We need a first-response robot for fires in data centres, battery stores and warehouses. It's a mecanum-wheeled mobile robot with a sensor mast: it finds its own way to an alarm, looks for the hot spot and sets off two aerosol extinguishers at it. Integrators will buy it and set each one up for a single site, so they must be able to reach the electrics and change canisters themselves. Think 20 a year.

Doors and aisles leave us 550 mm of width. With the head turned any way it must stay within 650 mm of length, and with the mast down within 900 mm of height. Keep it under 55 kg so two people can load it. It should do 1.2 m/s with the mast down and climb 1:12 ramps. If power fails it must stop within 0.5 m on the level and hold on the ramp. The mast has to raise the head at least 250 mm within 20 s. The head must turn 130° each way and tilt from 20° down to 80° up. A 100 N push at the head shouldn't tip it over. Supply is 24 V, 480 W steady, with two hours of patrol per charge, and one person should swap the battery in five minutes with the robot standing on its wheels.

It carries a thermal camera, a colour and depth camera, and the usual 192 x 96 mm LED sign facing forward. The canisters are 94 mm in diameter, 120 mm long and 1.7 kg each; some sites will use 3.2 kg ones. Their electric starters are 1.5 ohm and fire at 0.7 A. No single fault may fire one, and the stop button has to block them. Floors are smooth and indoors, with the odd drip from a pipe.

## Design

I work with a 45 kg robot, or 48 kg with the heavier canisters. A 1:12 ramp then asks for 48 x 9.81 / 12 = 39 N. The floors are smooth, so I leave out springs. As the model stands, two diagonal wheels can end up carrying nearly everything: 48 x 9.81 / 2 = 235 N on one wheel, and at moments on one roller.

**Where the mast stands, and how it rises**

A carriage on a fixed post would be the simplest lift. But the canisters sweep a radius of 212 mm round the yaw axis, so a post tall enough for 250 mm of lift would have to stand outside that circle or block the 130° turns, and the head would hang on an arm longer than that. A three-stage telescope gets lower, but adds another pair of guides and their play. I choose two nested square tubes, 140 mm and 120 mm, with 300 mm of stroke.

A mast in the middle of the base is best against tipping. It leaves 152 mm between the column's plate and the end panel, though, and the battery with its foam and connector needs 180 mm. So the mast moves 110 mm rearward, and battery, computer and main lidar go in front. This costs stability: I estimate the centre of mass at only 141 mm ahead of the rear axle.

Both tubes are 6063 extrusions with screw ports in their corners. Eight acetal pads guide the inner tube's foot, and four acetal strips guide it at the outer tube's mouth. Fully raised, the middles of these contacts are 86 mm apart. A 100 N push at the head, 467 mm above the strips' middle, puts 543 N on two 18 mm pads, or about 1.2 MPa. The play of 0.2 and 0.3 mm a side lets the raised head sway 2 to 3 mm each way.

A ball screw would need a brake. A Tr20 x 4 screw has a lead angle of 4° and holds by friction. Its losses hardly matter, since lifting about 16 kg at 20 mm/s takes 3 W. The worm gear motor gives 1.2 N m; at 30 % efficiency that is 1.2 x 2π x 0.3 / 0.004 = 565 N, against some 155 N of load.

**Wheels and base**

Each wheel has a 100 W, 18:1 gear motor giving 4.5 N m at 175 rpm. On a 152.4 mm wheel that is 59 N and 1.40 m/s. All four together pull 236 N up the ramp. Two diagonal wheels alone would push as hard sideways as forward, so on an uneven ramp the robot can drift. A spring brake on each motor holds 0.15 x 18 = 2.7 N m, or 142 N over four wheels.

The motor's own shaft should not carry the wheel, so a turned housing holds two 6903 bearings 53 mm apart. With the wheel's middle 31.5 mm outside the outer one, that bearing sees 235 x 84.5 / 53 = 375 N from the weight, well inside its static rating of some 2.3 kN. The housing reaches 47 mm out of its rail, for a track of 490 mm: at 424 mm, a sideways push of 88 N at the raised head would tip the robot. The wheels therefore stand beside the band and not under it, open to feet. Guards over them aren't in the model yet; the 550 mm of width leaves 6 mm a side. Each wheel is two 2 mm stainless plates with fifteen tabs bent to 45°, and rubber rollers on aluminium sleeves with composite bushes.

Two 8 mm aluminium rails tie the wheel drives to the 12 mm column plate. The drives sit in slots that open downward, so one comes out whole once its wheel and the floor pan are off. A 3 mm plate above carries the electrics. Eight posts stand on it and hold the deck and a stainless band in two equal halves. Twelve screws free the band, and the integrator then has the fuses in front of him. The sign shows through the front window; key, isolator and charge socket sit inside the rear one.

**Aiming**

Cameras and canisters share one stainless yoke, so the cameras look where the canisters point. A separate camera tilt would add an axis and an alignment to keep.

In yaw, two 3.2 kg canisters at 151 mm make 0.15 kg m², and about 0.2 with the rest. Reaching 60°/s in 0.2 s takes 1 N m. The motor's 3 N m through 18:68 teeth makes 11 N m. Its driver is limited to 1 A to spare the gearbox, and the axis is rated at 5 N m, still ample. A crossed roller bearing takes the tilting moments. Plain cables would twist through 300° in the 60 mm under the lift plate, so a slip ring carries the circuits across.

In pitch, I place the heavier canisters' extra 1.5 kg at the outlets, 66 mm ahead of the axis. That makes 1.9 N m for the pair, plus about 0.6 N m for the canisters' own weight, clamps, cameras and yoke. A worm gear motor of 1.8 N m through 18:54 teeth is rated for 5 N m at the shaft and holds without a brake. The mesh force at that rating is 5 / 0.027 / cos 20° = 197 N, too much for the motor's small shaft, so the pinion's far end runs in a bush on its own bracket.

**Supply and release**

A 24 V, 20 Ah pack holds 480 Wh. Electronics and released brakes take about 75 W; with 50 W for driving, that gives 3.8 hours. The pack slides on to a blind connector. The front panel is its door, held by two tabs and one screw.

Each starter gets 12 V through 12 ohms: 12 / 13.5 = 0.89 A, about 0.85 A after losses, over the 0.7 A that fires it. The computer switches one side of it and the control board's own controller the other. While disarmed, a relay shorts the starter. The stop button's second channel and the key switch cut the release supply, and its first channel drops the contactor, which also closes the wheel brakes. Three coiled cords climb the mast, and the starters have one to themselves.

**Making twenty a year**

Most pieces are laser-cut and bent, turned or milled, with no tooling of their own. Collar, head cover and camera box are printed in PA12 powder. The roller tyre does earn a mould, at 1,200 a year. The tubes need extrusion dies for about 8 m of each profile a year, which is the weakest process choice here; the extruder's smallest order has still to be asked.

The column is built first on its plate. Rails, lift motor, wheel drives and floor follow, then battery tray and mid plate, electrics, deck and band. Yaw drive, pitch stage and yoke go on top, then wheels and battery. The canisters come last, with the release circuit dead.

**Check against the brief**

- Width: met, 537 mm over the ends of the roller screws; the wheel guards must keep within the 550 mm.
- Length: met, 584 mm with the canisters swung out behind, and about 595 mm with the loops of their starter leads.
- Height, mast down: met, about 800 mm at the worst tilt.
- Mass: 45 kg is the working estimate, but the pieces together may weigh nearer 49.4 kg. The heavier canisters bring that to 52.4 kg, which leaves 2.6 kg for the longer wheelbase, the rocking beam and the wheel guards; to be weighed.
- Speed: met on paper, 1.40 m/s.
- Ramp: 236 N against 39 N is ample with all wheels loaded; drift on an uneven ramp is to be tested.
- Power failure: missed on an uneven floor or ramp. With all wheels loaded, 142 N stops even 52 kg in 0.36 m plus the brakes' closing time, and holds the ramp; to be tested. On two diagonal wheels it could roll off slantwise, as their rollers are parallel, so the front pair must hang on a cross beam that rocks a few millimetres between rubber stops. Floor pan and battery tray leave its motors only some 2 mm, and must make way. That room and the beam's pivot have still to be worked out.
- Lift: met, 300 mm in 15 s.
- Head: met, 150° each way, 25° down and 90° up. Any further down, the camera box would meet the drum.
- 100 N push: missed. Backward, 441 N x 141 mm gives 63 N at the raised head and 90 N at the lowered one. At the raised head, 441 N x 199 mm gives 88 N forward. Sideways it isn't shown to hold: one roller hands over to the next up to 14 mm inside the wheel's middle, which leaves 231 mm, and 441 N x 231 mm gives 103 N, only 3 % over on an estimated mass. Weight and centre of mass must be measured before release. The axles must stand further apart: 100 N x 993 mm / 441 N asks for 225 mm from the centre of mass to the front and to the rear, so over 450 mm of wheelbase. Length has room, but rails, floor pan and end panels have to be worked out anew round the moved motors, and it adds weight.
- Supply: 24 V met. Climbing at full speed with 52.4 kg takes 43 N x 1.4 m/s = 60 W, or 120 W if half is lost; with the patrol's 125 W that makes 245 W. Steady driving stays under 480 W, though short peaks exceed it.
- Two hours of patrol and the five-minute battery swap: to be tested.
- Sign, cameras and both canister weights: met, as long as the heavier canister keeps to 94 x 120 mm.
- Access: met, twelve screws free the band, and four with lock nuts free a canister.
- Finding the alarm and the hot spot: lidars and cameras are in the model, but the software has still to be written and tried.
- Release safety: two independent switches and the stop channel are planned, but the control board is only an outline so far. Its circuit must be drawn before release; fault tests are still to be done.
- Drips: a gasket sheds water running down the column. The base is otherwise unsealed; to be tested.

The short rear margin also limits driving. With the mast up, the robot tips backward at about 0.37 g, and rated wheel torque can exceed that. The drivers therefore hold it to 0.3 m/s, too slow to carry it over. With the mast down, some 16 kg sit 300 mm lower and the limit rises to about 0.51 g, still less than the wheels' 236 / 441 = 0.54 g. Braking in reverse tips it backward too, so the drivers' ramp is set to 2 m/s², or 0.2 g, for speeding up and for slowing down. The column hides about 37° behind the main lidar. Someone may be standing there, so a small second lidar on the deck behind the column watches the rear, and the drivers refuse to reverse without it. The yaw pinion is overhung on its motor's shaft, so steady pushing against an obstacle would wear the gearbox. The driver must cut the current at a stall, which has yet to be set up.

The model below still lacks the longer wheelbase, the rocking beam and the wheel guards, and all three hold up its release. With them in, the robot must be weighed and tried in reverse, and the push sums repeated with the beam against its stops. A real push from the side must follow, as the robot tilts more easily until the beam meets a stop.

design.py (build123d, millimetres) builds the pieces and their assembly, and ends with product, the parts list, where each made piece names the folder of its shop programs. Its other words: bodies: what moves as one, the first standing still; joins: how the copies of a body hold; joints: a tree, each at 0 in the pose drawn; stops: copies that meet at the end of a range; couples: gears, screws, belts and cables; rolls: how it runs on the floor; cables: drawn only; order: each copy with the way it comes from, and how far; show: about six seconds of the product at work; along: threaded on before the wire is fixed; yearly: how many are made in a year; spec: the ratings, loads, sizes and flows of such a product; drives: what moves each axis; tools: tool points with their payload; unit: two parts of one bought reducer or screw. Part 1 of 5:

FILE: design.py
"""Fire first-response robot: mecanum base, lifting column, and a yaw and pitch head with cameras and two aerosol canisters."""
import math

from build123d import *


# ---------------------------------------------------------------- pose
YAW_ANGLE = 29
PITCH_ANGLE = 22
CANISTER_TURNS = {-1: 20, 1: -23}
LIFT_STROKE = 300
YAW_LIMIT = 150  # to each side
PITCH_DOWN, PITCH_UP = 25, 90  # any further down, the camera box would meet the drum

# ---------------------------------------------------------------- threads and standard parts
PITCHES = {3: 0.5, 4: 0.7, 5: 0.8, 6: 1.0}  # ISO 261 coarse
CLEAR = {3: 3.4, 4: 4.5, 5: 5.5, 6: 6.6}  # ISO 273 medium
SINK = 2.24  # ISO 10642 head, in diameters
EDGE = 0.5  # lead-in on turned corners and bored seats
EDGE_BREAK = 0.3  # comes off the cut edges that a hand meets, on pieces too large for the tumbler
KEY_W, KEY_SHAFT, KEY_HUB = 5, 3, 2.3  # DIN 6885 key and its depth in shaft and hub
DOWEL_D, DOWEL_SLIP = 4, 0.02  # ISO 8734, hardened; what a hole that lifts off the pin has more
INSERT_D, INSERT_L, INSERT_HOLE = 4, 4, 7  # knurled insert M3 and the depth of its hole
CLINCH_HOLE = 6.4  # self-clinching nut M5
GROMMET, MEDIUM_GROMMET, SMALL_GROMMET, GROMMET_WALL, GROMMET_LIP = (20, 15, 25), (16, 12, 20), (12, 8, 16), 3, 2  # hole, bore and outside of each
WHEEL_BEARING, LIFT_BEARING, PITCH_BEARING = (17, 30, 7), (15, 32, 9), (15, 28, 7)  # 6903, 6002, 6902
CIRCLIP_GROOVE, CIRCLIP_GROOVE_W = 14.3, 1.1  # DIN 471, 15 x 1
FIT = 0.01  # comes off a shaft that slides into its bore
PRESS = 0.02  # comes off the seat of a bought ring or pin that is pressed in

# ---------------------------------------------------------------- cables, by their outside diameter
MAIN_CORE = 6  # one silicone core of 6 mm2
HEAVY_TWIN, TWIN, LIGHT_TWIN = 9, 7, 5.5  # 2 x 2.5, 2 x 1.5 and 2 x 0.75 mm2
WHEEL_CABLE, LIFT_CABLE, HEAD_MOTOR_CABLE = 8, 7, 5  # 3 x 1 mm2 with brake and encoder cores; 2 x 0.75 with Hall cores; 2 x 0.5
DRIVE_CORD, SCREENED_CORD = 8, 5.5  # coiled: 4 x 0.5 mm2 and two screened pairs; two screened pairs, for the starters or for USB 2.0, whose supply pair has 0.5 mm2
SIGNAL, THIN_SIGNAL, REED_CABLE = 4, 3, 2.5  # up to six cores of 0.25 mm2; four of 0.14; two of 0.14

# ---------------------------------------------------------------- wheels
WHEEL_D, TRACK, WHEELBASE = 152.4, 490, 340
AXLE_Z = WHEEL_D / 2
ROLLERS, ROLLER_ANGLE = 15, 45
ROLLER_D, ROLLER_END_D, ROLLER_L, ROLLER_EDGE = 19, 15.6, 41, 2.5
ROLLER_R = (WHEEL_D - ROLLER_D) / 2  # circle of the rollers' middles
TAB_GAP, TAB_W, TAB_BEND_R = 44, 11, 2  # between the two tabs of a roller
TAB_HOLE, ROLLER_TUBE_D, ROLLER_TUBE_WALL = 4.2, 6, 0.8  # an M4 screw clamps both tabs on the tube that the roller turns on
BUSH_D, BUSH_L, BUSH_FLANGE, BUSH_T = 8, 8, 12, 1  # a flanged composite bush in each end of a roller bears its load and its thrust
BUSH_BORE, BUSH_OVERSIZE = BUSH_D - 2 * BUSH_T, 0.02  # ISO 3547: it is sold oversize, and closes to its bore in a seat of 8 H7
BUSH_PLAY = 0.04  # is ground off the tube
SLEEVE_D, SLEEVE_BORE, SLEEVE_SEAT, SLEEVE_LEAD_IN, ROLLER_PLAY = 10, 7.8, 9, 0.7, 0.6  # the lead-in clears the bend under the bush's flange
SLEEVE_L = TAB_GAP - 2 * BUSH_T - ROLLER_PLAY
WHEEL_PLATE_T, CORE_L, CORE_D = 2, 40, 60
TOOTH_ROOT, TOOTH_BACK, TOOTH_TOP, TAB_RELIEF = 59, -3.5, 3, 2
TAB_REACH = CORE_L / 2 / math.sin(math.radians(ROLLER_ANGLE)) - TAB_GAP / 2  # from the fold to the roller's axis
TAB_FOLD = (TAB_GAP / 2 - TAB_REACH) * math.cos(math.radians(ROLLER_ANGLE))  # from the tooth's radius to the fold
TAB_SETBACK = TAB_BEND_R * math.tan(math.radians(ROLLER_ANGLE / 2))
WHEEL_PCD, WHEEL_BOLTS, WHEEL_BORE = 47, 6, 30
HUB_D, HUB_FLANGE, HUB_COLLAR, HUB_POCKET, CORE_THREAD = 72, 5, 1, 23, 12
SHOULDER_D = 21  # bears on an inner ring only
WHEEL_MOTOR_X, WHEEL_MOTOR_D, WHEEL_MOTOR_PCD = 136, 52, 46
WHEEL_GEAR_L, WHEEL_CAN_L, WHEEL_BRAKE_D, WHEEL_BRAKE_L, WHEEL_ENCODER_L = 44, 54, 48, 22, 14
WHEEL_SHAFT_D, WHEEL_SHAFT_L, WHEEL_BOSS_D, WHEEL_BOSS_H = 12, 25, 32, 3
MOTOR_KEY_W, MOTOR_KEY_L, MOTOR_KEY_DEEP, MOTOR_KEY_AT = 4, 16, 2.5, 11.5  # DIN 6885 key in the wheel motor's shaft
HOUSING_D, NOSE_D, HOUSING_LIP, NOSE_PLAY = 54, 35, 26, 0.3
HUB_X = TRACK / 2 - CORE_L / 2 - WHEEL_PLATE_T - HUB_FLANGE - HUB_COLLAR
AXLE_X, AXLE_L, COUPLING_L, COUPLING_SLOT_END = 157, 96, 17.5, -1  # shoulder of the axle
AXLE_SOCKET, AXLE_THREAD, AXLE_KEY_L, AXLE_KEY_AT = 23, 16, 25, 79
AXLE_WASHER_D, AXLE_WASHER_T = 22, 5  # lies on the floor of the hub's pocket, and clamps hub, bearings and spacer on the axle

# ---------------------------------------------------------------- base
BOX_W, BOX_L, BOX_Z = 340, 456, 45
FLOOR_T, FLOOR_LIP, PANEL_T, RAIL_T = 3, 27, 2, 8
FLOOR_Z = BOX_Z + FLOOR_T
PAN_L = BOX_L - 2 * PANEL_T
RAIL_X = (BOX_W - RAIL_T) / 2
RAIL_SCREWS = (-200, -65, 65, 200)
PANEL_SCREW_Z, PANEL_SLOT, PANEL_SLOT_Z = 61, (34, 13), 127
PANEL_TABS, PANEL_TAB_W, PANEL_TAB_SLOT = (-110, 110), 20, 3
BAND_W, BAND_L, BAND_R, BAND_T, BAND_SEAM = 440, 520, 75, 1.5, 2.5
BAND_Z, DECK_Z, DECK_T, DECK_CHAMFER = 160, 284, 10, 8
DECK_TOP = DECK_Z + DECK_T
MID_T, TOP_T, PLATE_GAP = 3, 4, 2
MID_Z, TOP_Z = BAND_Z + MID_T, DECK_Z - TOP_T
POST, POST_H, POST_X, POST_Y = 20, TOP_Z - MID_Z, 132, 150
POST_END, POST_INSET, POST_SIGN = 7, 14, (32, 82)  # heights of the band's screws, depth of the end screws, heights of the sign plate's screws
POST_FACES = [(x, s * (BAND_L / 2 - BAND_T), 90 - 90 * s) for s in (-1, 1) for x in (-POST_X, POST_X)] + [(s * (BAND_W / 2 - BAND_T), y, -90 * s) for s in (-1, 1) for y in (-POST_Y, POST_Y)]
POST_SCREWS = [(x + POST_INSET * math.sin(math.radians(a)), y - POST_INSET * math.cos(math.radians(a))) for x, y, a in POST_FACES]
BAND_SCREW_Z = (MID_Z + POST_END, TOP_Z - POST_END)
SIGN_W, SIGN_H, SIGN_T, SIGN_Z, SIGN_GAP, SIGN_DOT = 192, 96, 15, 220, 0.5, 3
SIGN_SCREWS = [(x, y) for x in (-80, 80) for y in (-35, 35)]
SIGN_PLATE, SIGN_PLUGS, SIGN_WINDOW = (2 * POST_X + POST, 100), (-25, 25), (110, 44)
WINDOW_HOLE_X, WINDOW_HOLE_Z = 99, 53
REAR_PANEL_H, REAR_PANEL_SINK, REAR_PANEL_FOOT = 108, 12.5, 24.5  # a hat section on the rear posts, so deep that key and isolator stay inside the band
SWITCH_HOLE, SOCKET_HOLE = 22.3, 16.2  # IEC 60947-5-1 panel hole; GX16 socket
KEY_X, ISOLATOR_X, SOCKET_X, SWITCH_DEPTH, SWITCH_TERMINAL = 30, -25, -80, 43, (5, 17, 8)
STOP_AT, STOP_SEAT_D, STOP_SEAT_DEEP, STOP_NUT_HOLE = (-80, 208), 31, 4, 38  # the stop button stands on the deck, behind the column
BARREL_D, BARREL_L, BARREL_SEAT = 22, 18, 5  # threaded barrel of a switch, and its seat in the contact block
DECK_SCREW_X, DECK_SCREW_Y = 143, 175
LIDAR_Y, LIDAR_W, LIDAR_FOOT, LIDAR_D, LIDAR_H, LIDAR_HOLE = -168, 72, 22, 68, 41, 14
LIDAR_SCREWS = [(x, y) for x in (-24, 24) for y in (-24, 24)]
REAR_LIDAR_AT, REAR_LIDAR, REAR_LIDAR_D, REAR_LIDAR_H = (20, 220), (40, 40, 20), 36, 35  # watches what the column hides from the main one
REAR_LIDAR_SCREWS = [(x, y) for x in (-14, 14) for y in (-14, 14)]
COLLAR_W, COLLAR_TOP_W, COLLAR_H, COLLAR_CORNER, COLLAR_TOP_CORNER = 168, 152, 14, 12, 7
COLLAR_SCREWS = [(76.5, 0), (0, 76.5), (-76.5, 0), (0, -76.5)]
GASKET_T, GASKET_SQUEEZE = 2, 0.3  # under the collar, and tight round the column
BATTERY, BATTERY_NOSE, BATTERY_GRIP = (220, 150, 48), (30, 10, 14), (70, 12, 18)  # slides in over the front motors, behind the front panel
PAD, PAD_SQUEEZE, PADS_X, BATTERY_STOP = (80, 30, 8), 2.5, 65, (8, 10)  # foam over the pack and before it; spacers behind it
PAD_GAP = PAD[2] - PAD_SQUEEZE
BATTERY_Y, BATTERY_Z = PAD_GAP + (BATTERY[1] - PAN_L) / 2, BAND_Z - PAD_GAP - BATTERY[2]
TRAY_T, TRAY_FOOT, TRAY_GAP, TRAY_BACK = 2, 24, 1, 12  # hangs under the mid plate
TRAY_X, TRAY_H, TRAY_L, TRAY_Y = BATTERY[0] / 2 + TRAY_GAP, BAND_Z - BATTERY_Z, BATTERY[1] + TRAY_BACK, BATTERY_Y + TRAY_BACK / 2
TRAY_SCREWS, TRAY_WINDOW, TRAY_WINDOW_R = [(s * (TRAY_X + 16), y) for s in (-1, 1) for y in (-64, 64)], (150, 110), 20
BATTERY_STOPS = [(x, (BATTERY[1] + BATTERY_STOP[0] - TRAY_BACK) / 2) for x in (-80, 80)]
LAMP_X, LAMP, LAMP_SCREWS, LAMP_SINK, LAMP_HOLE_Y, LAMP_HOLE = 180, (12, 410, 6), (-195, 0, 195), 2, -100, 8

# electrics on the mid plate: middle, sizes and screws of each unit
COMPUTER_AT, COMPUTER, COMPUTER_SCREWS = (-88, -135), (130, 105, 48), [(x, y) for x in (-70, 70) for y in (-40, 40)]
DRIVERS_AT, DRIVER, DRIVER_SCREWS = [(-125, -20), (-125, 75), (125, 75), (125, -20)], (62, 85, 24), [(x, y) for x in (-27, 27) for y in (-20, 20)]
CONVERTERS_AT, CONVERTER, CONVERTER_SCREWS = [(-125, 165), (125, 165)], (58, 64, 24), [(-34, 0), (34, 0)]
CONTACTOR_AT, CONTACTOR, CONTACTOR_SCREWS = (196, -36), (40, 44, 45), [(0, -28), (0, 28)]
STRIP_AT, STRIP, STRIP_SCREWS, STRIP_PITCH = (199, 72), (34, 108, 24), [(0, -59), (0, 59)], (16, 18)  # all fuses lie at the edge, just behind the right half of the band
FUSE_AT, DIODE_AT, FUSE, FUSE_SCREWS = (199, -105), (75, -58), (20, 44, 20), [(0, -27), (0, 27)]
DOCK, DOCK_SCREWS, DOCK_DROP, DOCK_GAP = (44, 24, 14), [(-28, 0), (28, 0)], 46, 0.5
DOCK_FLOAT = 0.8  # the bent tray sets the pack's height, so its nose and the blades have this room above and below; sideways the dock centres it
DOCK_AT = (0, BATTERY_Y + (BATTERY[1] + DOCK[1]) / 2 + DOCK_GAP)
BLADE, BLADES_X, BLADE_Z = (1.5, 9, 8), (-8, 8), BATTERY_Z + BATTERY[2] / 2 - MID_Z  # the dock's two blades enter sprung slots in the pack's nose
IMU_AT, IMU, IMU_SCREWS = (0, 0), (30, 30, 14), [(-20, 0), (20, 0)]
JUNCTION_AT, JUNCTION, JUNCTION_SCREWS = (-68, -50), (30, 26, 14), [(0, -18), (0, 18)]
UNIT_FOOT, SOCKET, SOCKET_DEEP = 2, (12, 10), 2
COMPUTER_SOCKETS = {"supply": (-50, 42), "cameras": (50, 42), "board": (50, -42), "lidar": (30, -42), "sign": (10, -42), "rear lidar": (-10, -42)}
DRIVER_SOCKETS = {"motor a": (-18, 34), "supply": (0, 34), "motor b": (18, 34), "bus in": (-18, -34), "limits": (0, -34), "bus out": (18, -34)}
CONVERTER_SOCKETS = {"in": (-16, -25), "out": (4, -25), "second out": (18, -25)}
CONTACTOR_SOCKETS = {"in": (-11, 12), "out": (11, 12), "brakes in": (11, 0), "brakes out": (-11, 0), "coil": (0, -12)}
STRIP_ROWS = (("charge", "left wheels", "right wheels", "head", "lift", "5 V"), ("0 V", "contactor", "drive bus", "24 V", "brakes", "12 V"))
STRIP_SOCKETS = {name: ((row - 0.5) * STRIP_PITCH[0], (k - 2.5) * STRIP_PITCH[1]) for row, names in enumerate(STRIP_ROWS) for k, name in enumerate(names)}
FUSE_SOCKETS = {"in": (0, -12), "out": (0, 12)}
DOCK_SOCKETS = {"minus": (-10, 0), "plus": (10, 0)}
JUNCTION_SOCKETS = {"a": (-7.5, -6.5), "b": (7.5, -6.5), "c": (-7.5, 6.5), "d": (7.5, 6.5)}
BOARD_AT, BOARD, STANDOFF_H = (95, -135), (120, 80, 1.6), 10
BOARD_SCREWS = [(x, y) for x in (-55, 55) for y in (-35, 35)]
BOARD_PLUGS = {"supply": (-43, 33), "stop": (-28, 33), "key": (-15, 33), "contactor": (-3, 33), "left lamp": (9, 33), "right lamp": (18, 33), "starters": (38, 32),
               "drivers": (-43, -33), "inertial": (-28, -33), "encoders": (-12, -33), "computer": (-50, -20)}
GROMMETS = {"front left": (-34, -28), "front right": (34, -28), "rear left": (-80, 20), "rear right": (80, 20), "drive": (-50, 20), "starters": (50, 20), "cameras": (-66, -8), "lift": (66, -8)}

# ---------------------------------------------------------------- lift
COLUMN_Y, COLUMN_W, COLUMN_TOP, TUBE_WALL, COLUMN_CORNER = 110, 140, 538, 3, 2
SEAM_X, SEAM_W, SEAM_DEEP = 46.5, 1.5, 1
COLUMN_PLATE_Z, COLUMN_PLATE_T, COLUMN_PLATE_W = 104, 12, 148
COLUMN_Z = COLUMN_PLATE_Z + COLUMN_PLATE_T
COLUMN_PLATE_SCREWS, COLUMN_PLATE_WINDOW, COLUMN_PLATE_WINDOW_X = (-55, 0, 55), (56, 100), 110
PORT_D, PORT_SLIT, PORT_BOSS, PORT_THREAD, OUTER_PORT, INNER_PORT = 5, 2.5, 11, 18, 63, 51  # open screw ports M6 in the tubes' corners
INNER_W, INNER_CORNER = 120, 8
SLIDE_PLAY, GUIDE_PLAY = 0.2, 0.3  # a side: the pads meet one extrusion, the strips lie between two
GUIDE_W, GUIDE_H, GUIDE_SCREW_X, GUIDE_SCREW_DOWN = 112, 24, 51.5, 11
SLIDE_T, GUIDE_T = ((COLUMN_W - INNER_W) / 2 - TUBE_WALL - play for play in (SLIDE_PLAY, GUIDE_PLAY))
BLOCK_Z, BLOCK_T, BLOCK_WINDOW = 130, 20, 40
SLIDE_D, SLIDE_X, PEG_D, PEG_L, PEG_HOLE, PEG_TIGHT = 18, 42, 6, 5, 7.5, 0.05  # two acetal pads, each with a peg, on every side of the block
INNER_Z = BLOCK_Z + BLOCK_T
ACCESS_D, MAGNET_Y, MAGNET, MAGNET_HOLE = 13, 55, (6, 3), 6.1  # the inner tube's wall shuts the magnet in
LEAD_D, LEAD, LEAD_END_D, LEAD_END_L, THRUST_L = 20, 4, 12, 45, 4  # Tr20 x 4, root 15.5; a thrust collar lies between its thread and its bearing
NUT_D, NUT_L, NUT_FLANGE_D, NUT_FLANGE_T, NUT_PCD = 30, 30, 50, 8, 40
LEAD_L = BLOCK_Z - NUT_FLANGE_T + NUT_L + LIFT_STROKE - COLUMN_Z
LIFT_BOX, LIFT_BOX_END, LIFT_CAN, LIFT_SLEEVE_D = (76, 60, 44), 31, (42, 80), 24
LIFT_SCREWS = [(x, y) for x in (-22, 22) for y in (-22, 22)]
COVER_W, COVER_T, COVER_HOLE, COVER_PCD = 56, 2, 27, 62
RISER_AT, RISER_D, RISER_WALL, RISER_TOP = 32, 10, 1.5, 452  # each of three coiled cords lies round a tube in a corner of the column
RISERS = {"drive": (-RISER_AT, -RISER_AT), "starters": (RISER_AT, -RISER_AT), "cameras": (-RISER_AT, RISER_AT)}
CORDS, CORD_FOOT, CORD_HOLE = {"drive": DRIVE_CORD, "starters": SCREENED_CORD, "cameras": SCREENED_CORD}, 14, 14
CORD_SIDES = {"drive": 180, "starters": 270, "cameras": 180}  # the side of its tube on which a cord passes the column plate
REED, REED_SCREWS, REED_HOLE, REED_HOLE_AT = (14, 23, 6), (-7, 7), SMALL_GROMMET[0], (0, 190)
REED_LEAD = 4  # the magnet opens a reed switch some 6 before its middle, so 2 before the hard stop
REED_Z = (INNER_Z - MAGNET[1] / 2 - REED_LEAD, INNER_Z - MAGNET[1] / 2 + LIFT_STROKE + REED_LEAD)

# ---------------------------------------------------------------- yaw
LIFT_PLATE_W, LIFT_PLATE_T, LIFT_PLATE_HOLE = 124, 6, 48
CAP_W, CAP_H, CAP_CORNER, CAP_EDGE = 125, 33, 3, 1
CAP_Z = COLUMN_TOP + LIFT_PLATE_T
CAP_SEAT, CAP_BORE, CAP_PINION_HOLE, CAP_SCREW_BORE, CAP_SCREW_DEEP = 14, 72, 23, 11, 18
CAP_DOWELS, CAP_DOWEL_DEEP, CAP_DOWEL_SLOT = [(0, -54), (0, 54)], 8, 6  # they keep the yaw gears' centre distance: the first in a hole, the second in a slot that points at it
RING_D, RING_OD, RING_B, RING_PITCH, RING_PCI, RING_PCO, RING_HOLES, RING_SINK = 35, 95, 15, 66, 45, 83, 8, 4.4  # crossed roller bearing
RING_Z = CAP_Z + CAP_H - CAP_SEAT
MODULE, PINION_TEETH, YAW_TEETH, PITCH_TEETH, BACKLASH, GEAR_W = 1, 18, 68, 54, 0.08, 9
PINION_HUB_D, PINION_HUB_L, PINION_W, MOTOR_SHAFT_D, MOTOR_SHAFT_FIT = 15, 6, 10, 8, 0.03
YAW_CENTRES, YAW_MOTOR_ANGLE = MODULE * (PINION_TEETH + YAW_TEETH) / 2, 45
YAW_MOTOR_D, YAW_MOTOR_L, YAW_MOTOR_PCD, YAW_BOSS_D, YAW_SHAFT_L = 36, (39.5, 57, 14), 28, 22, 20
YAW_LAND_D, YAW_LAND, YAW_SPIGOT, YAW_SLEEVE_D, YAW_SLEEVE_L, YAW_BORE = 56, 2, 4, 28, 37, 22
YAW_STOP_R, YAW_STOP_L, YAW_RING_D, YAW_READER_ANGLE = 29, 12, 46, 135
ENCODER_W, READER, READER_GAP, READER_SCREWS = 9, (14, 24, 8), 0.3, (-8, 8)
HANGER_W, HANGER_CORNER, HANGER_T, HANGER_DROP, HANGER_PCD, HANGER_TURN = 108, 18, 3, 60, 100, -15  # a plate under the lift plate grips the cords and carries the slip ring
HANGER_Z, HANGER_SLOT, HANGER_LEAD_Y = COLUMN_TOP - HANGER_DROP - HANGER_T, YAW_MOTOR_D + 2, -4  # the yaw motor and its lead pass it
SLIP_D, SLIP_L, SLIP_PCD, SLIP_SOCKET_Z, ROTOR_D, ROTOR_L, ROTOR_SLEEVE_L = 36, 45, 26, 25, 16, 12, 8
SLIP_SOCKETS = {"drive": 200, "starters": 315, "cameras": 135}
MAST_JUNCTION_AT, HEAD_JUNCTION_AT = (-40, -18), (31, -1)  # under the lift plate and under the platter
SPLITTER_AT, SPLITTER, SPLITTER_SCREWS, SPLITTER_SOCKETS = (0, -32), (42, 16, 14), [(-26, 0), (26, 0)], {"left": (-14, 0), "right": (0, 0), "in": (14, 0)}  # of the starters, under the platter
COUPLER_AT, COUPLER, COUPLER_SCREWS, COUPLER_SOCKETS = (-14, -22), (28, 16, 14), [(-19, 0), (19, 0)], {"out": (-7, 0), "in": (7, 0)}  # of the cameras, on the platter
DRUM_D, DRUM_H, DRUM_WALL, DRUM_FLOOR, DRUM_LAND, DRUM_SPIGOT = 125, 65, 8, 6, 1, 3
DRUM_Z = RING_Z + RING_B + DRUM_LAND
VENT_D, VENT_Z, VENT_ANGLE = 2.5, 21, 196
PLATTER_T, PLATTER_SCREW = 6, 41
PLATTER_Z = DRUM_Z + DRUM_H
PLATTER_HOLE, PLATTER_HOLE_AT = (54, 62), (-20, 22)

# ---------------------------------------------------------------- pitch, measured from the pitch axis
PITCH_Z = 693
HEAD_FLOOR = PLATTER_Z + PLATTER_T - PITCH_Z
HEAD_W, CHEEK_T, HEAD_WALL, HEAD_CORNER = 120, 10, GROMMET_WALL, 4
HEAD_OUTLINE = [(-38, HEAD_FLOOR), (60, HEAD_FLOOR), (60, 26), (48, 33), (-25, 33), (-38, 20)]
CHEEK_X = HEAD_W / 2 - CHEEK_T
CHEEK_FEET, CHEEK_LIP = (-13, 13), 24
COVER_SCREWS, COVER_LUG = [(-25, -34), (51, -34)], (10, 10)
HEAD_CABLE_X, HEAD_CABLE_Z, HEAD_CABLE_HOLE = 38, -12, MEDIUM_GROMMET[0]
PITCH_CENTRES, PITCH_MOTOR_RISE = MODULE * (PINION_TEETH + PITCH_TEETH) / 2, 10
PITCH_MOTOR_AT = (PITCH_CENTRES * math.cos(math.radians(PITCH_MOTOR_RISE)), PITCH_CENTRES * math.sin(math.radians(PITCH_MOTOR_RISE)))
WORM_BOX, WORM_END, WORM_CAN, WORM_SHAFT_L, WORM_BUSH_D = (58, 40, 33), 18, (31.5, 52), 15, 13
WORM_SCREWS = [(x, y) for x in (-35, 13) for y in (-15, 15)]
BRACKET_X, BRACKET_T, BRACKET_FOOT, BRACKET_SCREW_X, BRACKET_SCREWS = 6.5, 3, 30, 18, (-14, 14)  # the mesh is set in the clearance of its screws
BRACKET_HOLE = 21  # the motor comes out with its pinion
PITCH_PINION_X, PITCH_PINION_SOCKET = BRACKET_X + BRACKET_T + EDGE, 12
JOURNAL_D, JOURNAL_L, PINION_BUSH_L = BUSH_BORE - 2 * FIT, 5.5, 4  # the pitch pinion's far end, ground to 6 f7, runs in a bush that takes side load off the motor's shaft
OUTBOARD_X, OUTBOARD_T, OUTBOARD_W, OUTBOARD_WING = 28, 4, 18, 10  # the bush's bracket shares the motor bracket's screws, and leaves the motor's screws free
PITCH_GEAR_X, PITCH_GEAR_HUB_D, PITCH_GEAR_HUB_L, PITCH_KEY_L, PITCH_RING_D = 16.5, 28, 10, 12, 36
YOKE_W, YOKE_T, YOKE_H, YOKE_FRONT, YOKE_REAR, YOKE_CORNER = 160, 3, 72, -70, 40, 22
YOKE_ARCH = (94, 68, 22)  # clears the drum when the head dips
SIDE_HUB_D, SIDE_HUB_PCD, SIDE_HUB_COLLAR, SIDE_HUB_L = 32, 23.5, 19, YOKE_W / 2 - YOKE_T - HEAD_W / 2
PITCH_SHAFT_L, SIDE_KEY_X, GEAR_KEY_X = YOKE_W - 2 * YOKE_T - 1, 68.5, 28
PITCH_STOP_R, PITCH_STOP_L, PITCH_STOP_AT, PITCH_STOP_D = 22, 20, 4, 10  # a pin meets the heads of two M6 screws
BEZEL_W, BEZEL_H, BEZEL_T, BEZEL_OPENING = 140, 72, 3, (118, 52)
BEZEL_SCREWS = [(x, y) for x in (-66, 66) for y in (-31, 31)]
CAMERA_BOX_D, CAMERA_BOX_WALL, CAMERA_LEDGE, PANE = 28, 3, 4, (123, 57, 2)
PORT_Z, PORTS, PORT_SLOT = 8.5, [(-49, 10), (3, 14), (20, 11), (48, 12)], (-27, 24, 16)
DEPTH_CAMERA, DEPTH_CAMERA_X, DEPTH_SCREWS = (90, 25, 25), -10, (-22.5, 22.5)
THERMAL, THERMAL_SCREWS = (21, 21, 25), (-6, 6)
USB_HUB, USB_HUB_X, USB_HUB_PORT = (32, 18, 8), -12, 4  # on the floor of the camera box, behind the pane
USB_HUB_AT = (USB_HUB_X, CAMERA_BOX_WALL + (USB_HUB[1] - BEZEL_H) / 2, CAMERA_BOX_D - CAMERA_LEDGE - USB_HUB[2] / 2)
BOOT_HOLE, BOOT_AT = 7, 9
BOOT_SLOT = 5  # the lead goes in from behind, with its plug on
CANISTER_X, CANISTER_D, CANISTER_L, CANISTER_FRONT = 151, 94, 120, -66
RIM_D, RIM_L, NOZZLE_D, NOZZLE_HOLE, NOZZLE_PITCH, NOZZLE_SINK = 97, 8, 83, 8.5, 14.5, 0.8
END_L, STARTER_L = 15, 10  # rear cap, and the starter on it
CLAMP_Y, CLAMP_W, CLAMP_T, CLAMP_GAP, CLAMP_FLAT = (-44, 25), 20, 2.5, 8, 3
EAR_TIP, EAR_SCREW, LINER_W, LINER_T, LINER_BEAD, LINER_SQUEEZE = 71, 63, 27, 3, 1, 0.3
CLAMP_R = CANISTER_D / 2 + LINER_T - LINER_SQUEEZE
BOSS_D, BOSS_COLLAR_D, BOSS_COLLAR_L, BOSS_SPIGOT_D, BOSS_SPIGOT_L, BOSS_POCKET, BOSS_FLOOR = 20, 22, 6, 12, 2, 9, 12
BOSS_FLATS, BOSS_COLLAR_FLATS = 17, 19
BOSS_L = CANISTER_X - CLAMP_R - CLAMP_T - YOKE_W / 2

UP = (Align.CENTER, Align.CENTER, Align.MIN)
DOWN = (Align.CENTER, Align.CENTER, Align.MAX)


# ================================================================ features that recur
def polar(r, angle):
    return r * math.cos(math.radians(angle)), r * math.sin(math.radians(angle))


def ring_of(pcd, count, first=0):
    return [polar(pcd / 2, first + 360 * k / count) for k in range(count)]


def square(half):
    return [(x, y) for x in (-half, half) for y in (-half, half)]


def about(middle, points):
    return [(middle[0] + x, middle[1] + y) for x, y in points]


def cut_corners(width, corner):
    """A square with its four corners cut off."""
    a, b = width / 2, width / 2 - corner
    return [(a, -b), (a, b), (b, a), (-b, a), (-a, b), (-a, -b), (-b, -a), (b, -a)]


def facing(point, way, across=None):
    """The place at a point whose z points along way."""
    return Plane(origin=point, x_dir=across, z_dir=way).location


def radial(d, z, side=1):
    """The place on a diameter's +x side, or its -x side, that looks outward."""
    return [facing((side * d / 2, 0, z), (side, 0, 0))]


def level(points, z, way=1):
    """Places at height z that look up, or down."""
    return [facing((x, y, z), (0, 0, way), (1, 0, 0)) for x, y in points]


def drill(places, d, depth):
    with Locations(*places):
        Cylinder(d / 2, depth, align=DOWN, mode=Mode.SUBTRACT)


def tap(places, d, depth, run_out=3):
    """A thread, and so many pitches of core hole under it."""
    drill(places, d, depth)
    if run_out:
        drill(places, d - PITCHES[d], depth + run_out * PITCHES[d])


def countersink(places, d, depth):
    drill(places, CLEAR[d], depth)
    with Locations(*places):
        Cone(CLEAR[d] / 2, SINK * d / 2, (SINK * d - CLEAR[d]) / 2, align=DOWN, mode=Mode.SUBTRACT)


def seat(z, d, depth):
    """A bearing's seat on the z axis, with a lead-in at its mouth."""
    drill(level([(0, 0)], z), d, depth)
    with Locations((0, 0, z)):
        Cone(d / 2, d / 2 + EDGE, EDGE, align=DOWN, mode=Mode.SUBTRACT)


def key_seat(z, shaft_d, length, width=KEY_W, depth=KEY_SHAFT):
    """A keyway with round ends on the +x side of a shaft."""
    with BuildSketch(Plane(facing((shaft_d / 2, 0, z), (1, 0, 0), (0, 0, 1)))) as slot:
        SlotOverall(length, width)
    extrude(slot.sketch, -depth, mode=Mode.SUBTRACT)


def key_way(bore, length):
    """A broached keyway on the +x side of a bore."""
    Box(bore / 2 + KEY_HUB, KEY_W, length, align=(Align.MIN, Align.CENTER, Align.MIN), mode=Mode.SUBTRACT)


def contour(steps, inside=False):
    """Radius and height along a turned face, with lead-ins. steps: the first height, then (diameter, height) for each step."""
    way, (z, *rest) = -1 if inside else 1, steps
    radii = [d / 2 for d, _ in rest]
    points = []
    for k, (d, end) in enumerate(rest):
        r = d / 2
        before = way * (r - radii[k - 1]) if k else 2 * EDGE
        after = way * (r - radii[k + 1]) if k + 1 < len(rest) else 2 * EDGE
        a, b = (min(EDGE, rise / 2, (end - z) / 3) for rise in (before, after))
        points += [(r - way * a, z), (r, z + a)] if a > 0 else [(r, z)]
        points += [(r, end - b), (r - way * b, end)] if b > 0 else [(r, end)]
        z = end
    return points


def half_section(outside, inside=None):
    """The sketch that a turned piece is revolved from."""
    rim = contour(outside)
    bore = contour(inside, True) if inside else [(0, rim[0][1]), (0, rim[-1][1])]
    with BuildSketch(Plane.XZ) as sketch:
        with BuildLine():
            Polyline(*rim, *bore[::-1], close=True)
        make_face()
    return sketch.sketch


def bent_section(plane, start, heading, thickness, moves):
    """The section of a bent strip along its middle line. A move is a length, or (inner radius, degrees to the left)."""
    with BuildSketch(plane) as sketch:
        with BuildLine():
            ends = []
            for side in (thickness / 2, -thickness / 2):
                at, angle = Vector(*start) + Vector(*polar(side, heading + 90)), heading
                ends.append(at)
                for move in moves:
                    if isinstance(move, tuple):
                        radius = move[0] + thickness / 2 - side * math.copysign(1, move[1])
                        at, angle = JernArc(at, polar(1, angle), radius, move[1]) @ 1, angle + move[1]
                    else:
                        at = PolarLine(at, move, angle) @ 1
                ends.append(at)
            Line(ends[0], ends[2])
            Line(ends[1], ends[3])
        make_face()
    return sketch.sketch


def hat(half, rise, foot, t, way=1):
    """The moves of a hat section, from its inner half width and the length of a foot."""
    side = [foot - 2 * t, (t, 90 * way), rise - 3 * t, (t, -90 * way)]
    return [*side, 2 * (half - t), *side[::-1]]


def gear_teeth(teeth, z):
    """Involute teeth of 20 degrees, the first on +x."""
    pitch_r, pressure = MODULE * teeth / 2, math.radians(20)
    base, root, tip = pitch_r * math.cos(pressure), pitch_r - 1.25 * MODULE, pitch_r + MODULE

    def half_angle(r):
        slope = math.acos(min(base / r, 1))
        return math.degrees((math.pi * MODULE / 2 - BACKLASH) / (2 * pitch_r) + math.tan(pressure) - pressure - math.tan(slope) + slope)

    flank = [max(base, root), pitch_r, tip]
    with BuildSketch(Plane.XY.offset(z)) as sketch:
        with BuildLine():
            for k in range(teeth):
                middle, foot = 360 * k / teeth, half_angle(root)
                for s in (-1, 1):
                    ThreePointArc(*[polar(r, middle + s * half_angle(r)) for r in flank])
                    if root < base:
                        Line(polar(root, middle + s * foot), polar(base, middle + s * foot))
                Line(polar(tip, middle - half_angle(tip)), polar(tip, middle + half_angle(tip)))
                Line(polar(root, middle + foot), polar(root, middle + 360 / teeth - foot))
        make_face()
    return sketch.sketch


def tip_d(teeth):
    return MODULE * (teeth + 2)


# ================================================================ wheels
HOUSING_L, HOUSING_BODY = HUB_X - WHEEL_MOTOR_X, BOX_W / 2 - RAIL_T - WHEEL_MOTOR_X
INNER_SEAT, OUTER_SEAT = AXLE_X - WHEEL_MOTOR_X + WHEEL_BEARING[2], HOUSING_L - WHEEL_BEARING[2]
HOUSING_OUT = [0, (HOUSING_D, HOUSING_BODY), (NOSE_D, HOUSING_L)]
HOUSING_IN = [0, (WHEEL_BOSS_D + 0.1, INNER_SEAT - WHEEL_BEARING[2] - 1), (WHEEL_BEARING[1] - PRESS, INNER_SEAT), (HOUSING_LIP, OUTER_SEAT), (WHEEL_BEARING[1] - PRESS, HOUSING_L)]
WHEEL_MOTOR_SCREWS = ring_of(WHEEL_MOTOR_PCD, 4)  # the first, at the bottom, holds the motor to its housing; the others hold both to the rail
COUPLING_SLOT_L = COUPLING_L + COUPLING_SLOT_END + MOTOR_KEY_W
COUPLING_SLOT_AT, COUPLING_SLOT_DEEP = COUPLING_SLOT_END - COUPLING_SLOT_L / 2, (SHOULDER_D - WHEEL_SHAFT_D) / 2 + 1
AXLE_OUT = [-COUPLING_L, (SHOULDER_D, 0), (WHEEL_BEARING[0] - FIT, AXLE_L)]
SPACER_OUT, SPACER_IN = [0, (SHOULDER_D, OUTER_SEAT - INNER_SEAT)], [0, (WHEEL_BEARING[0] + 0.2, OUTER_SEAT - INNER_SEAT)]
HUB_SEAT, HUB_KEYED = HUB_COLLAR + HUB_FLANGE, AXLE_X + AXLE_L + 0.5 - HUB_X
HUB_L = HUB_SEAT + CORE_L + 2 * WHEEL_PLATE_T
HUB_OUT = [0, (SHOULDER_D, HUB_COLLAR), (HUB_D, HUB_SEAT), (WHEEL_BORE - 0.2, HUB_L)]
HUB_IN = [0, (WHEEL_BEARING[0], HUB_KEYED), (HUB_POCKET, HUB_L)]
CORE_OUT, CORE_IN = [0, (CORE_D, CORE_L)], [0, (WHEEL_BORE, CORE_L)]
SLEEVE_OUT, SLEEVE_ENDS = [-SLEEVE_L / 2, (SLEEVE_D, SLEEVE_L / 2)], level([(0, 0)], SLEEVE_L / 2) + level([(0, 0)], -SLEEVE_L / 2, -1)
AXLE_WASHER_OUT = [0, (AXLE_WASHER_D, AXLE_WASHER_T)]
WHEEL_SCREWS, PLATE_SCREWS = ring_of(WHEEL_PCD, WHEEL_BOLTS, 30), ring_of(WHEEL_PCD, WHEEL_BOLTS)


def make_axle_housing():
    with BuildPart() as housing:
        revolve(half_section(HOUSING_OUT, HOUSING_IN), Axis.Z)
        drill(level(WHEEL_MOTOR_SCREWS, HOUSING_BODY), CLEAR[4], HOUSING_BODY)
    return housing.part


def make_axle():
    """Its sleeve end takes the motor's shaft, and an open slot takes that shaft's key"""
    with BuildPart() as axle:
        revolve(half_section(AXLE_OUT), Axis.Z)
        drill(level([(0, 0)], -COUPLING_L, -1), WHEEL_SHAFT_D, AXLE_SOCKET)
        drill(level([(0, 0)], -COUPLING_L, -1), WHEEL_SHAFT_D - 0.2, AXLE_SOCKET + 1)
        tap(level([(0, 0)], AXLE_L), 6, AXLE_THREAD)
        key_seat(COUPLING_SLOT_AT, SHOULDER_D, COUPLING_SLOT_L, MOTOR_KEY_W, COUPLING_SLOT_DEEP)
        key_seat(AXLE_KEY_AT, WHEEL_BEARING[0], AXLE_KEY_L)
    return axle.part


def make_axle_washer():
    with BuildPart() as washer:
        revolve(half_section(AXLE_WASHER_OUT), Axis.Z)
        Hole(CLEAR[6] / 2)
    return washer.part


def make_bearing_spacer():
    with BuildPart() as spacer:
        revolve(half_section(SPACER_OUT, SPACER_IN), Axis.Z)
    return spacer.part


def make_wheel_hub():
    with BuildPart() as hub:
        revolve(half_section(HUB_OUT, HUB_IN), Axis.Z)
        key_way(WHEEL_BEARING[0], HUB_KEYED)
        drill(level(WHEEL_SCREWS, HUB_SEAT), CLEAR[5], HUB_FLANGE)
    return hub.part


def make_wheel_core():
    with BuildPart() as core:
        revolve(half_section(CORE_OUT, CORE_IN), Axis.Z)
        tap(level(WHEEL_SCREWS, 0, -1), 5, CORE_THREAD)
        tap(level(PLATE_SCREWS, CORE_L), 3, CORE_THREAD)
    return core.part


def wheel_disc(hand):
    """The toothed disc of a wheel plate, as far as the folds."""
    fold, inner, outer = TAB_FOLD - TAB_SETBACK, ROLLER_R - TAB_W / 2, ROLLER_R + TAB_W / 2
    tooth = [(TOOTH_ROOT, TOOTH_BACK), (outer, TOOTH_TOP), (outer, fold), (inner, fold), (inner, fold - TAB_RELIEF), (TOOTH_ROOT, fold - TAB_RELIEF)]
    corners = [Vector(x, hand * y).rotate(Axis.Z, hand * 360 * k / ROLLERS) for k in range(ROLLERS) for x, y in tooth]
    with BuildSketch() as disc:
        Polygon(*corners[::hand], align=None)
        Circle(WHEEL_BORE / 2, mode=Mode.SUBTRACT)
        with Locations(*WHEEL_SCREWS):
            Circle(CLEAR[5] / 2, mode=Mode.SUBTRACT)
    return disc.sketch


def tab_eye(hand):
    """Where a roller's axis meets the inner face of its tab."""
    cos, sin = polar(1, ROLLER_ANGLE)
    return facing((ROLLER_R, hand * (TAB_FOLD + TAB_REACH * cos), WHEEL_PLATE_T + TAB_REACH * sin), (0, -hand * sin, cos), (1, 0, 0))


def wheel_tab(hand):
    """One tab, folded toward the wheel's middle."""
    eye = tab_eye(hand)
    with BuildPart() as tab:
        extrude(bent_section(Plane.YZ.offset(ROLLER_R), (hand * (TAB_FOLD - TAB_SETBACK), WHEEL_PLATE_T / 2), 90 - 90 * hand, WHEEL_PLATE_T,
                             [(TAB_BEND_R, hand * ROLLER_ANGLE), TAB_REACH - TAB_SETBACK]), TAB_W / 2, both=True)
        with Locations(eye):
            Cylinder(TAB_W / 2, WHEEL_PLATE_T, align=DOWN)
        drill([eye], TAB_HOLE, WHEEL_PLATE_T)
    return tab.part


def wheel_plate(hand):
    tab = wheel_tab(hand)
    with BuildPart() as plate:
        extrude(wheel_disc(hand), WHEEL_PLATE_T, dir=(0, 0, 1))
        with PolarLocations(0, ROLLERS):
            add(tab)
        countersink(level(PLATE_SCREWS, 0, -1), 3, WHEEL_PLATE_T)
    return plate.part


def make_wheel_plate_right():
    return wheel_plate(1)


def make_wheel_plate_left():
    return wheel_plate(-1)


def make_roller_tube():
    with BuildPart() as tube:
        Cylinder((BUSH_BORE - BUSH_PLAY) / 2, TAB_GAP, align=UP)
        Hole(ROLLER_TUBE_D / 2 - ROLLER_TUBE_WALL)
    return tube.part


def make_roller_sleeve():
    with BuildPart() as sleeve:
        Cylinder(SLEEVE_D / 2, SLEEVE_L)
        Hole(SLEEVE_BORE / 2)
        drill(SLEEVE_ENDS, BUSH_D, SLEEVE_SEAT)
        with Locations(*SLEEVE_ENDS):
            Cone(SLEEVE_BORE / 2, BUSH_D / 2 + SLEEVE_LEAD_IN, (BUSH_D - SLEEVE_BORE) / 2 + SLEEVE_LEAD_IN, align=DOWN, mode=Mode.SUBTRACT)
    return sleeve.part


def make_roller_tyre():
    """Its crown lies on the wheel's circle."""
    with BuildPart() as tyre:
        with BuildSketch(Plane.XZ):
            with BuildLine():
                crown = ThreePointArc((ROLLER_END_D / 2, -ROLLER_L / 2), (ROLLER_D / 2, 0), (ROLLER_END_D / 2, ROLLER_L / 2))
                Polyline(crown @ 1, (SLEEVE_D / 2, ROLLER_L / 2), (SLEEVE_D / 2, -ROLLER_L / 2), crown @ 0)
            make_face()
        revolve(axis=Axis.Z)
        fillet(tyre.edges().filter_by(GeomType.CIRCLE).filter_by(lambda edge: abs(edge.radius - ROLLER_END_D / 2) < FIT), ROLLER_EDGE)
    return tyre.part


# ================================================================ base
PAN_RAIL_SCREWS = [(s * RAIL_X, y) for s in (-1, 1) for y in RAIL_SCREWS]
MID_TRAY_SCREWS = about((0, TRAY_Y), TRAY_SCREWS)
PAN_BOTTOM, PAN_LIP = PAN_L - 4 * FLOOR_T, FLOOR_LIP - 2 * FLOOR_T
RAIL_H, RAIL_THREAD = BAND_Z - FLOOR_Z, 10
RAIL_AXLES = [(s * WHEELBASE / 2, AXLE_Z - FLOOR_Z) for s in (-1, 1)]
RAIL_MOTOR_SCREWS = [p for axle in RAIL_AXLES for p in about(axle, ring_of(WHEEL_MOTOR_PCD, 4)[:3])]
RAIL_COLUMN_SCREWS = {side: [(side * (COLUMN_Y + y), COLUMN_PLATE_Z + COLUMN_PLATE_T / 2 - FLOOR_Z) for y in COLUMN_PLATE_SCREWS] for side in (-1, 1)}
RAIL_EDGE_SCREWS = [facing((x, y, RAIL_T / 2), (0, s, 0)) for x in RAIL_SCREWS for y, s in ((0, -1), (RAIL_H, 1))]
UNIT_SCREWS = (about(COMPUTER_AT, COMPUTER_SCREWS) + [p for at in DRIVERS_AT for p in about(at, DRIVER_SCREWS)] + [p for at in CONVERTERS_AT for p in about(at, CONVERTER_SCREWS)]
               + about(CONTACTOR_AT, CONTACTOR_SCREWS) + about(STRIP_AT, STRIP_SCREWS) + about(FUSE_AT, FUSE_SCREWS) + about(DIODE_AT, FUSE_SCREWS)
               + about(DOCK_AT, DOCK_SCREWS) + about(IMU_AT, IMU_SCREWS) + about(JUNCTION_AT, JUNCTION_SCREWS))
MID_LAMP_SCREWS = [(s * LAMP_X, y) for s in (-1, 1) for y in LAMP_SCREWS]
MID_THREADS = UNIT_SCREWS + about(BOARD_AT, BOARD_SCREWS) + MID_LAMP_SCREWS
DECK_FRONT_SCREWS, DECK_REAR_SCREWS = ([(x, s * DECK_SCREW_Y) for x in (-DECK_SCREW_X, DECK_SCREW_X)] for s in (-1, 1))
DECK_THROUGH_SCREWS = about((0, LIDAR_Y), LIDAR_SCREWS) + about((0, COLUMN_Y), COLLAR_SCREWS)
DECK_LIDAR_SCREWS = about(REAR_LIDAR_AT, REAR_LIDAR_SCREWS)  # their heads lie in a window of the top plate
POST_THREAD, POST_BAND_THREAD = 10, 8
COLUMN_HOLE, COLUMN_HOLE_R = COLUMN_W + 2, 4

TOP_WINDOWS = [((-140, 0), (104, 320)), ((140, 0), (104, 320)), ((0, -55), (140, 140)), ((-85, -193), (80, 80)), ((85, -193), (80, 80)), ((20, 220), (130, 44))]
TRAY_MOVES = hat(TRAY_X, TRAY_H, TRAY_FOOT, TRAY_T)
REAR_PANEL_X = POST_X + POST / 2
REAR_PANEL_MOVES = hat(REAR_PANEL_X - REAR_PANEL_FOOT, REAR_PANEL_SINK, REAR_PANEL_FOOT, PANEL_T, -1)
REAR_PANEL_HOLES = [(KEY_X, SWITCH_HOLE), (ISOLATOR_X, SWITCH_HOLE), (SOCKET_X, SOCKET_HOLE)]
BAND_END, BAND_SIDE = BAND_W / 2 - BAND_R - BAND_SEAM / 2, BAND_L - 2 * BAND_R
BAND_MOVES = [BAND_END, (BAND_R - BAND_T, 90), BAND_SIDE, (BAND_R - BAND_T, 90), BAND_END]
WINDOW_HOLES_Z = (SIGN_Z - WINDOW_HOLE_Z, SIGN_Z + WINDOW_HOLE_Z)
PAN_LIP_HOLES = [facing((0, s * PAN_L / 2, PANEL_SCREW_Z - BOX_Z), (0, s, 0)) for s in (-1, 1)]
POST_END_SCREWS = level([(0, -POST_INSET)], 0, -1) + level([(0, -POST_INSET)], POST_H)
POST_BAND_SCREWS, POST_SIGN_SCREWS = [facing((0, 0, z - MID_Z), (0, 1, 0)) for z in BAND_SCREW_Z], [facing((0, -POST, z), (0, -1, 0)) for z in POST_SIGN]
SIGN_PLATE_SCREWS = [(x, MID_Z + z - SIGN_Z) for x in (-POST_X, POST_X) for z in POST_SIGN]


def make_floor_pan():
    with BuildPart() as pan:
        extrude(bent_section(Plane.YZ, ((FLOOR_T - PAN_L) / 2, FLOOR_LIP), -90, FLOOR_T, [PAN_LIP, (FLOOR_T, 90), PAN_BOTTOM, (FLOOR_T, 90), PAN_LIP]), BOX_W / 2, both=True)
        drill(level(PAN_RAIL_SCREWS, FLOOR_T), CLEAR[4], FLOOR_T)
        drill(PAN_LIP_HOLES, CLINCH_HOLE, FLOOR_T)
    return pan.part


def side_rail(side):
    """Drawn lying flat, the outer face up: x is the robot's y times side."""
    end, lip = PAN_L / 2, FLOOR_LIP - FLOOR_T + 1
    half = [(end - 2 * FLOOR_T - 1, 0), (end - FLOOR_T - 0.5, FLOOR_T + 0.5), (end - FLOOR_T - 0.5, lip), (end, lip), (end, RAIL_H)]
    with BuildPart() as rail:
        with BuildSketch():
            Polygon(*half, *[(-x, y) for x, y in half[::-1]], align=None)
            with Locations(*RAIL_AXLES):  # open downward, so that a wheel drive drops out whole
                Circle((NOSE_D + NOSE_PLAY) / 2, mode=Mode.SUBTRACT)
                Rectangle(NOSE_D + NOSE_PLAY, AXLE_Z, align=(Align.CENTER, Align.MAX), mode=Mode.SUBTRACT)
        extrude(amount=RAIL_T)
        countersink(level(RAIL_MOTOR_SCREWS, RAIL_T), 4, RAIL_T)
        countersink(level(RAIL_COLUMN_SCREWS[side], RAIL_T), 5, RAIL_T)
        tap(RAIL_EDGE_SCREWS, 4, RAIL_THREAD)
    return rail.part


def make_side_rail_right():
    return side_rail(1)


def make_side_rail_left():
    return side_rail(-1)


def make_end_panel():
    with BuildPart() as panel:
        with BuildSketch():
            Rectangle(BOX_W, BAND_Z - BOX_Z, align=(Align.CENTER, Align.MIN))
            with Locations(*[(x, BAND_Z - BOX_Z) for x in PANEL_TABS]):
                RectangleRounded(PANEL_TAB_W, 2 * MID_T + 4, 1.5)
            with Locations((0, PANEL_SLOT_Z - BOX_Z)):
                SlotOverall(*PANEL_SLOT, mode=Mode.SUBTRACT)
        extrude(amount=PANEL_T)
        drill(level([(0, PANEL_SCREW_Z - BOX_Z)], PANEL_T), CLEAR[5], PANEL_T)
    return panel.part


def tier_outline():
    """A plate inside the band, with the column's opening."""
    with BuildSketch() as outline:
        RectangleRounded(BAND_W - 2 * PLATE_GAP, BAND_L - 2 * PLATE_GAP, BAND_R - PLATE_GAP)
        with Locations((0, COLUMN_Y)):
            RectangleRounded(COLUMN_HOLE, COLUMN_HOLE, COLUMN_HOLE_R, mode=Mode.SUBTRACT)
    return outline.sketch


def make_mid_plate():
    with BuildPart() as plate:
        extrude(tier_outline(), MID_T)
        with Locations(*[(x, s * (BOX_L - PANEL_T) / 2) for x in PANEL_TABS for s in (-1, 1)]):
            Box(PANEL_TAB_W + 1, PANEL_TAB_SLOT, MID_T, align=UP, mode=Mode.SUBTRACT)
        with Locations(DOCK_AT):
            Box(DOCK[0] + 1, DOCK[1] + 1, MID_T, align=UP, mode=Mode.SUBTRACT)
        drill(level(GROMMETS.values(), MID_T), GROMMET[0], MID_T)
        drill(level([(s * LAMP_X, LAMP_HOLE_Y) for s in (-1, 1)], MID_T), LAMP_HOLE, MID_T)
        drill(level(PAN_RAIL_SCREWS + POST_SCREWS + MID_TRAY_SCREWS, MID_T), CLEAR[4], MID_T)
        tap(level(MID_THREADS, MID_T), 3, MID_T, 0)
    return plate.part


def make_post():
    """The face toward the band lies on y = 0."""
    with BuildPart() as post:
        Box(POST, POST, POST_H, align=(Align.CENTER, Align.MAX, Align.MIN))
        tap(POST_END_SCREWS + POST_SIGN_SCREWS, 4, POST_THREAD)
        tap(POST_BAND_SCREWS, 4, POST_BAND_THREAD)
    return post.part


def make_top_plate():
    with BuildPart() as plate:
        extrude(tier_outline(), TOP_T)
        with BuildSketch():
            for middle, size in TOP_WINDOWS:
                with Locations(middle):
                    RectangleRounded(*size, 15)
        extrude(amount=TOP_T, mode=Mode.SUBTRACT)
        drill(level([(0, LIDAR_Y)], TOP_T), 2 * LIDAR_HOLE, TOP_T)
        drill(level([STOP_AT], TOP_T), STOP_NUT_HOLE, TOP_T)
        drill(level(DECK_THROUGH_SCREWS + DECK_FRONT_SCREWS, TOP_T), CLEAR[3], TOP_T)
        tap(level(DECK_REAR_SCREWS, TOP_T), 3, TOP_T, 0)
        countersink(level(POST_SCREWS, TOP_T), 4, TOP_T)
    return plate.part


def make_deck():
    with BuildPart() as deck:
        with BuildSketch():
            RectangleRounded(BAND_W, BAND_L, BAND_R)
        extrude(amount=DECK_T)
        chamfer(deck.edges().group_by(Axis.Z)[-1], DECK_CHAMFER)
        with BuildSketch():
            with Locations((0, COLUMN_Y)):
                RectangleRounded(COLUMN_HOLE, COLUMN_HOLE, COLUMN_HOLE_R)
        extrude(amount=DECK_T, mode=Mode.SUBTRACT)
        drill(level([(0, LIDAR_Y), REAR_LIDAR_AT], DECK_T), LIDAR_HOLE, DECK_T)
        drill(level([STOP_AT], DECK_T), STOP_SEAT_D, STOP_SEAT_DEEP)
        drill(level([STOP_AT], DECK_T), SWITCH_HOLE, DECK_T)
        drill(level(DECK_THROUGH_SCREWS + DECK_LIDAR_SCREWS, DECK_T), CLEAR[3], DECK_T)
        countersink(level(DECK_REAR_SCREWS, DECK_T), 3, DECK_T)
        drill(level(DECK_FRONT_SCREWS, 0, -1), INSERT_D, INSERT_HOLE - 1)
    return deck.part


def make_band_half():
    """Both halves are alike: the front window holds the sign, the rear one the switch panel."""
    with BuildPart() as band:
        extrude(bent_section(Plane.XY, (BAND_SEAM / 2, (BAND_T - BAND_L) / 2), 0, BAND_T, BAND_MOVES), DECK_Z - BAND_Z, dir=(0, 0, 1))
        with Locations((0, 0, SIGN_Z - BAND_Z)):
            Box(SIGN_W + 2 * SIGN_GAP, BAND_L, SIGN_H + 2 * SIGN_GAP, mode=Mode.SUBTRACT)
        drill([facing((POST_X, s * BAND_L / 2, z - BAND_Z), (0, s, 0)) for s in (-1, 1) for z in BAND_SCREW_Z], CLEAR[4], BAND_T)
        drill([facing((BAND_W / 2, y, BAND_SCREW_Z[0] - BAND_Z), (1, 0, 0)) for y in (-POST_Y, POST_Y)], CLEAR[4], BAND_T)
        drill([facing((WINDOW_HOLE_X, s * BAND_L / 2, z - BAND_Z), (0, s, 0)) for s in (-1, 1) for z in WINDOW_HOLES_Z], CLEAR[3], BAND_T)
    return band.part


def make_sign_plate():
    with BuildPart() as plate:
        with BuildSketch():
            RectangleRounded(*SIGN_PLATE, 5)
            RectangleRounded(*SIGN_WINDOW, 8, mode=Mode.SUBTRACT)
        extrude(amount=PANEL_T)
        drill(level(SIGN_SCREWS, PANEL_T), CLEAR[3], PANEL_T)
        drill(level(SIGN_PLATE_SCREWS, PANEL_T), CLEAR[4], PANEL_T)
    return plate.part


def make_rear_panel():
    """The face that carries the switches lies on z = 0."""
    with BuildPart() as panel:
        extrude(bent_section(Plane.XZ, (-REAR_PANEL_X, REAR_PANEL_SINK - PANEL_T / 2), 0, PANEL_T, REAR_PANEL_MOVES), REAR_PANEL_H / 2, both=True)
        for x, d in REAR_PANEL_HOLES:
            drill(level([(x, 0)], 0), d, PANEL_T)
        drill(level(SIGN_PLATE_SCREWS, REAR_PANEL_SINK), CLEAR[4], PANEL_T)
    return panel.part


def make_battery_tray():
    """Drawn upside down, its feet on z = 0."""
    with BuildPart() as tray:
        extrude(bent_section(Plane.XZ, (-TRAY_X - TRAY_FOOT, TRAY_T / 2), 0, TRAY_T, TRAY_MOVES), TRAY_L / 2, both=True)
        with BuildSketch(Plane.XY.offset(TRAY_H)):
            RectangleRounded(*TRAY_WINDOW, TRAY_WINDOW_R)
        extrude(amount=TRAY_T, mode=Mode.SUBTRACT)
        drill(level(TRAY_SCREWS, TRAY_T) + level(BATTERY_STOPS, TRAY_H + TRAY_T), CLEAR[4], TRAY_T)
    return tray.part


def make_collar():
    height = COLLAR_H - GASKET_T + GASKET_SQUEEZE
    with BuildPart() as collar:
        with BuildSketch():
            Polygon(*cut_corners(COLLAR_W, COLLAR_CORNER), align=None)
        with BuildSketch(Plane.XY.offset(height)):
            Polygon(*cut_corners(COLLAR_TOP_W, COLLAR_TOP_CORNER), align=None)
        loft(ruled=True)
        with BuildSketch():
            RectangleRounded(COLUMN_W + 1, COLUMN_W + 1, COLUMN_CORNER)
        extrude(amount=height, mode=Mode.SUBTRACT)
        drill(level(COLLAR_SCREWS, 0, -1), INSERT_D, INSERT_HOLE)
    return collar.part


def make_collar_gasket():
    """Sheds the water that runs down the column; its tongues fill the column's seams."""
    with BuildPart() as gasket:
        with BuildSketch():
            Polygon(*cut_corners(COLLAR_W, COLLAR_CORNER), align=None)
            RectangleRounded(COLUMN_W - 2 * GASKET_SQUEEZE, COLUMN_W - 2 * GASKET_SQUEEZE, COLUMN_CORNER, mode=Mode.SUBTRACT)
            with PolarLocations(COLUMN_W / 2, 4):
                with Locations((0, -SEAM_X), (0, SEAM_X)):
                    Rectangle(2 * SEAM_DEEP, SEAM_W)
        extrude(amount=GASKET_T)
        drill(level(COLLAR_SCREWS, GASKET_T), CLEAR[3], GASKET_T)
    return gasket.part


def make_control_board():
    with BuildPart() as board:
        with BuildSketch():
            Rectangle(*BOARD[:2])
        extrude(amount=BOARD[2])
        drill(level(BOARD_SCREWS, BOARD[2]), 3.2, BOARD[2])
    return board.part
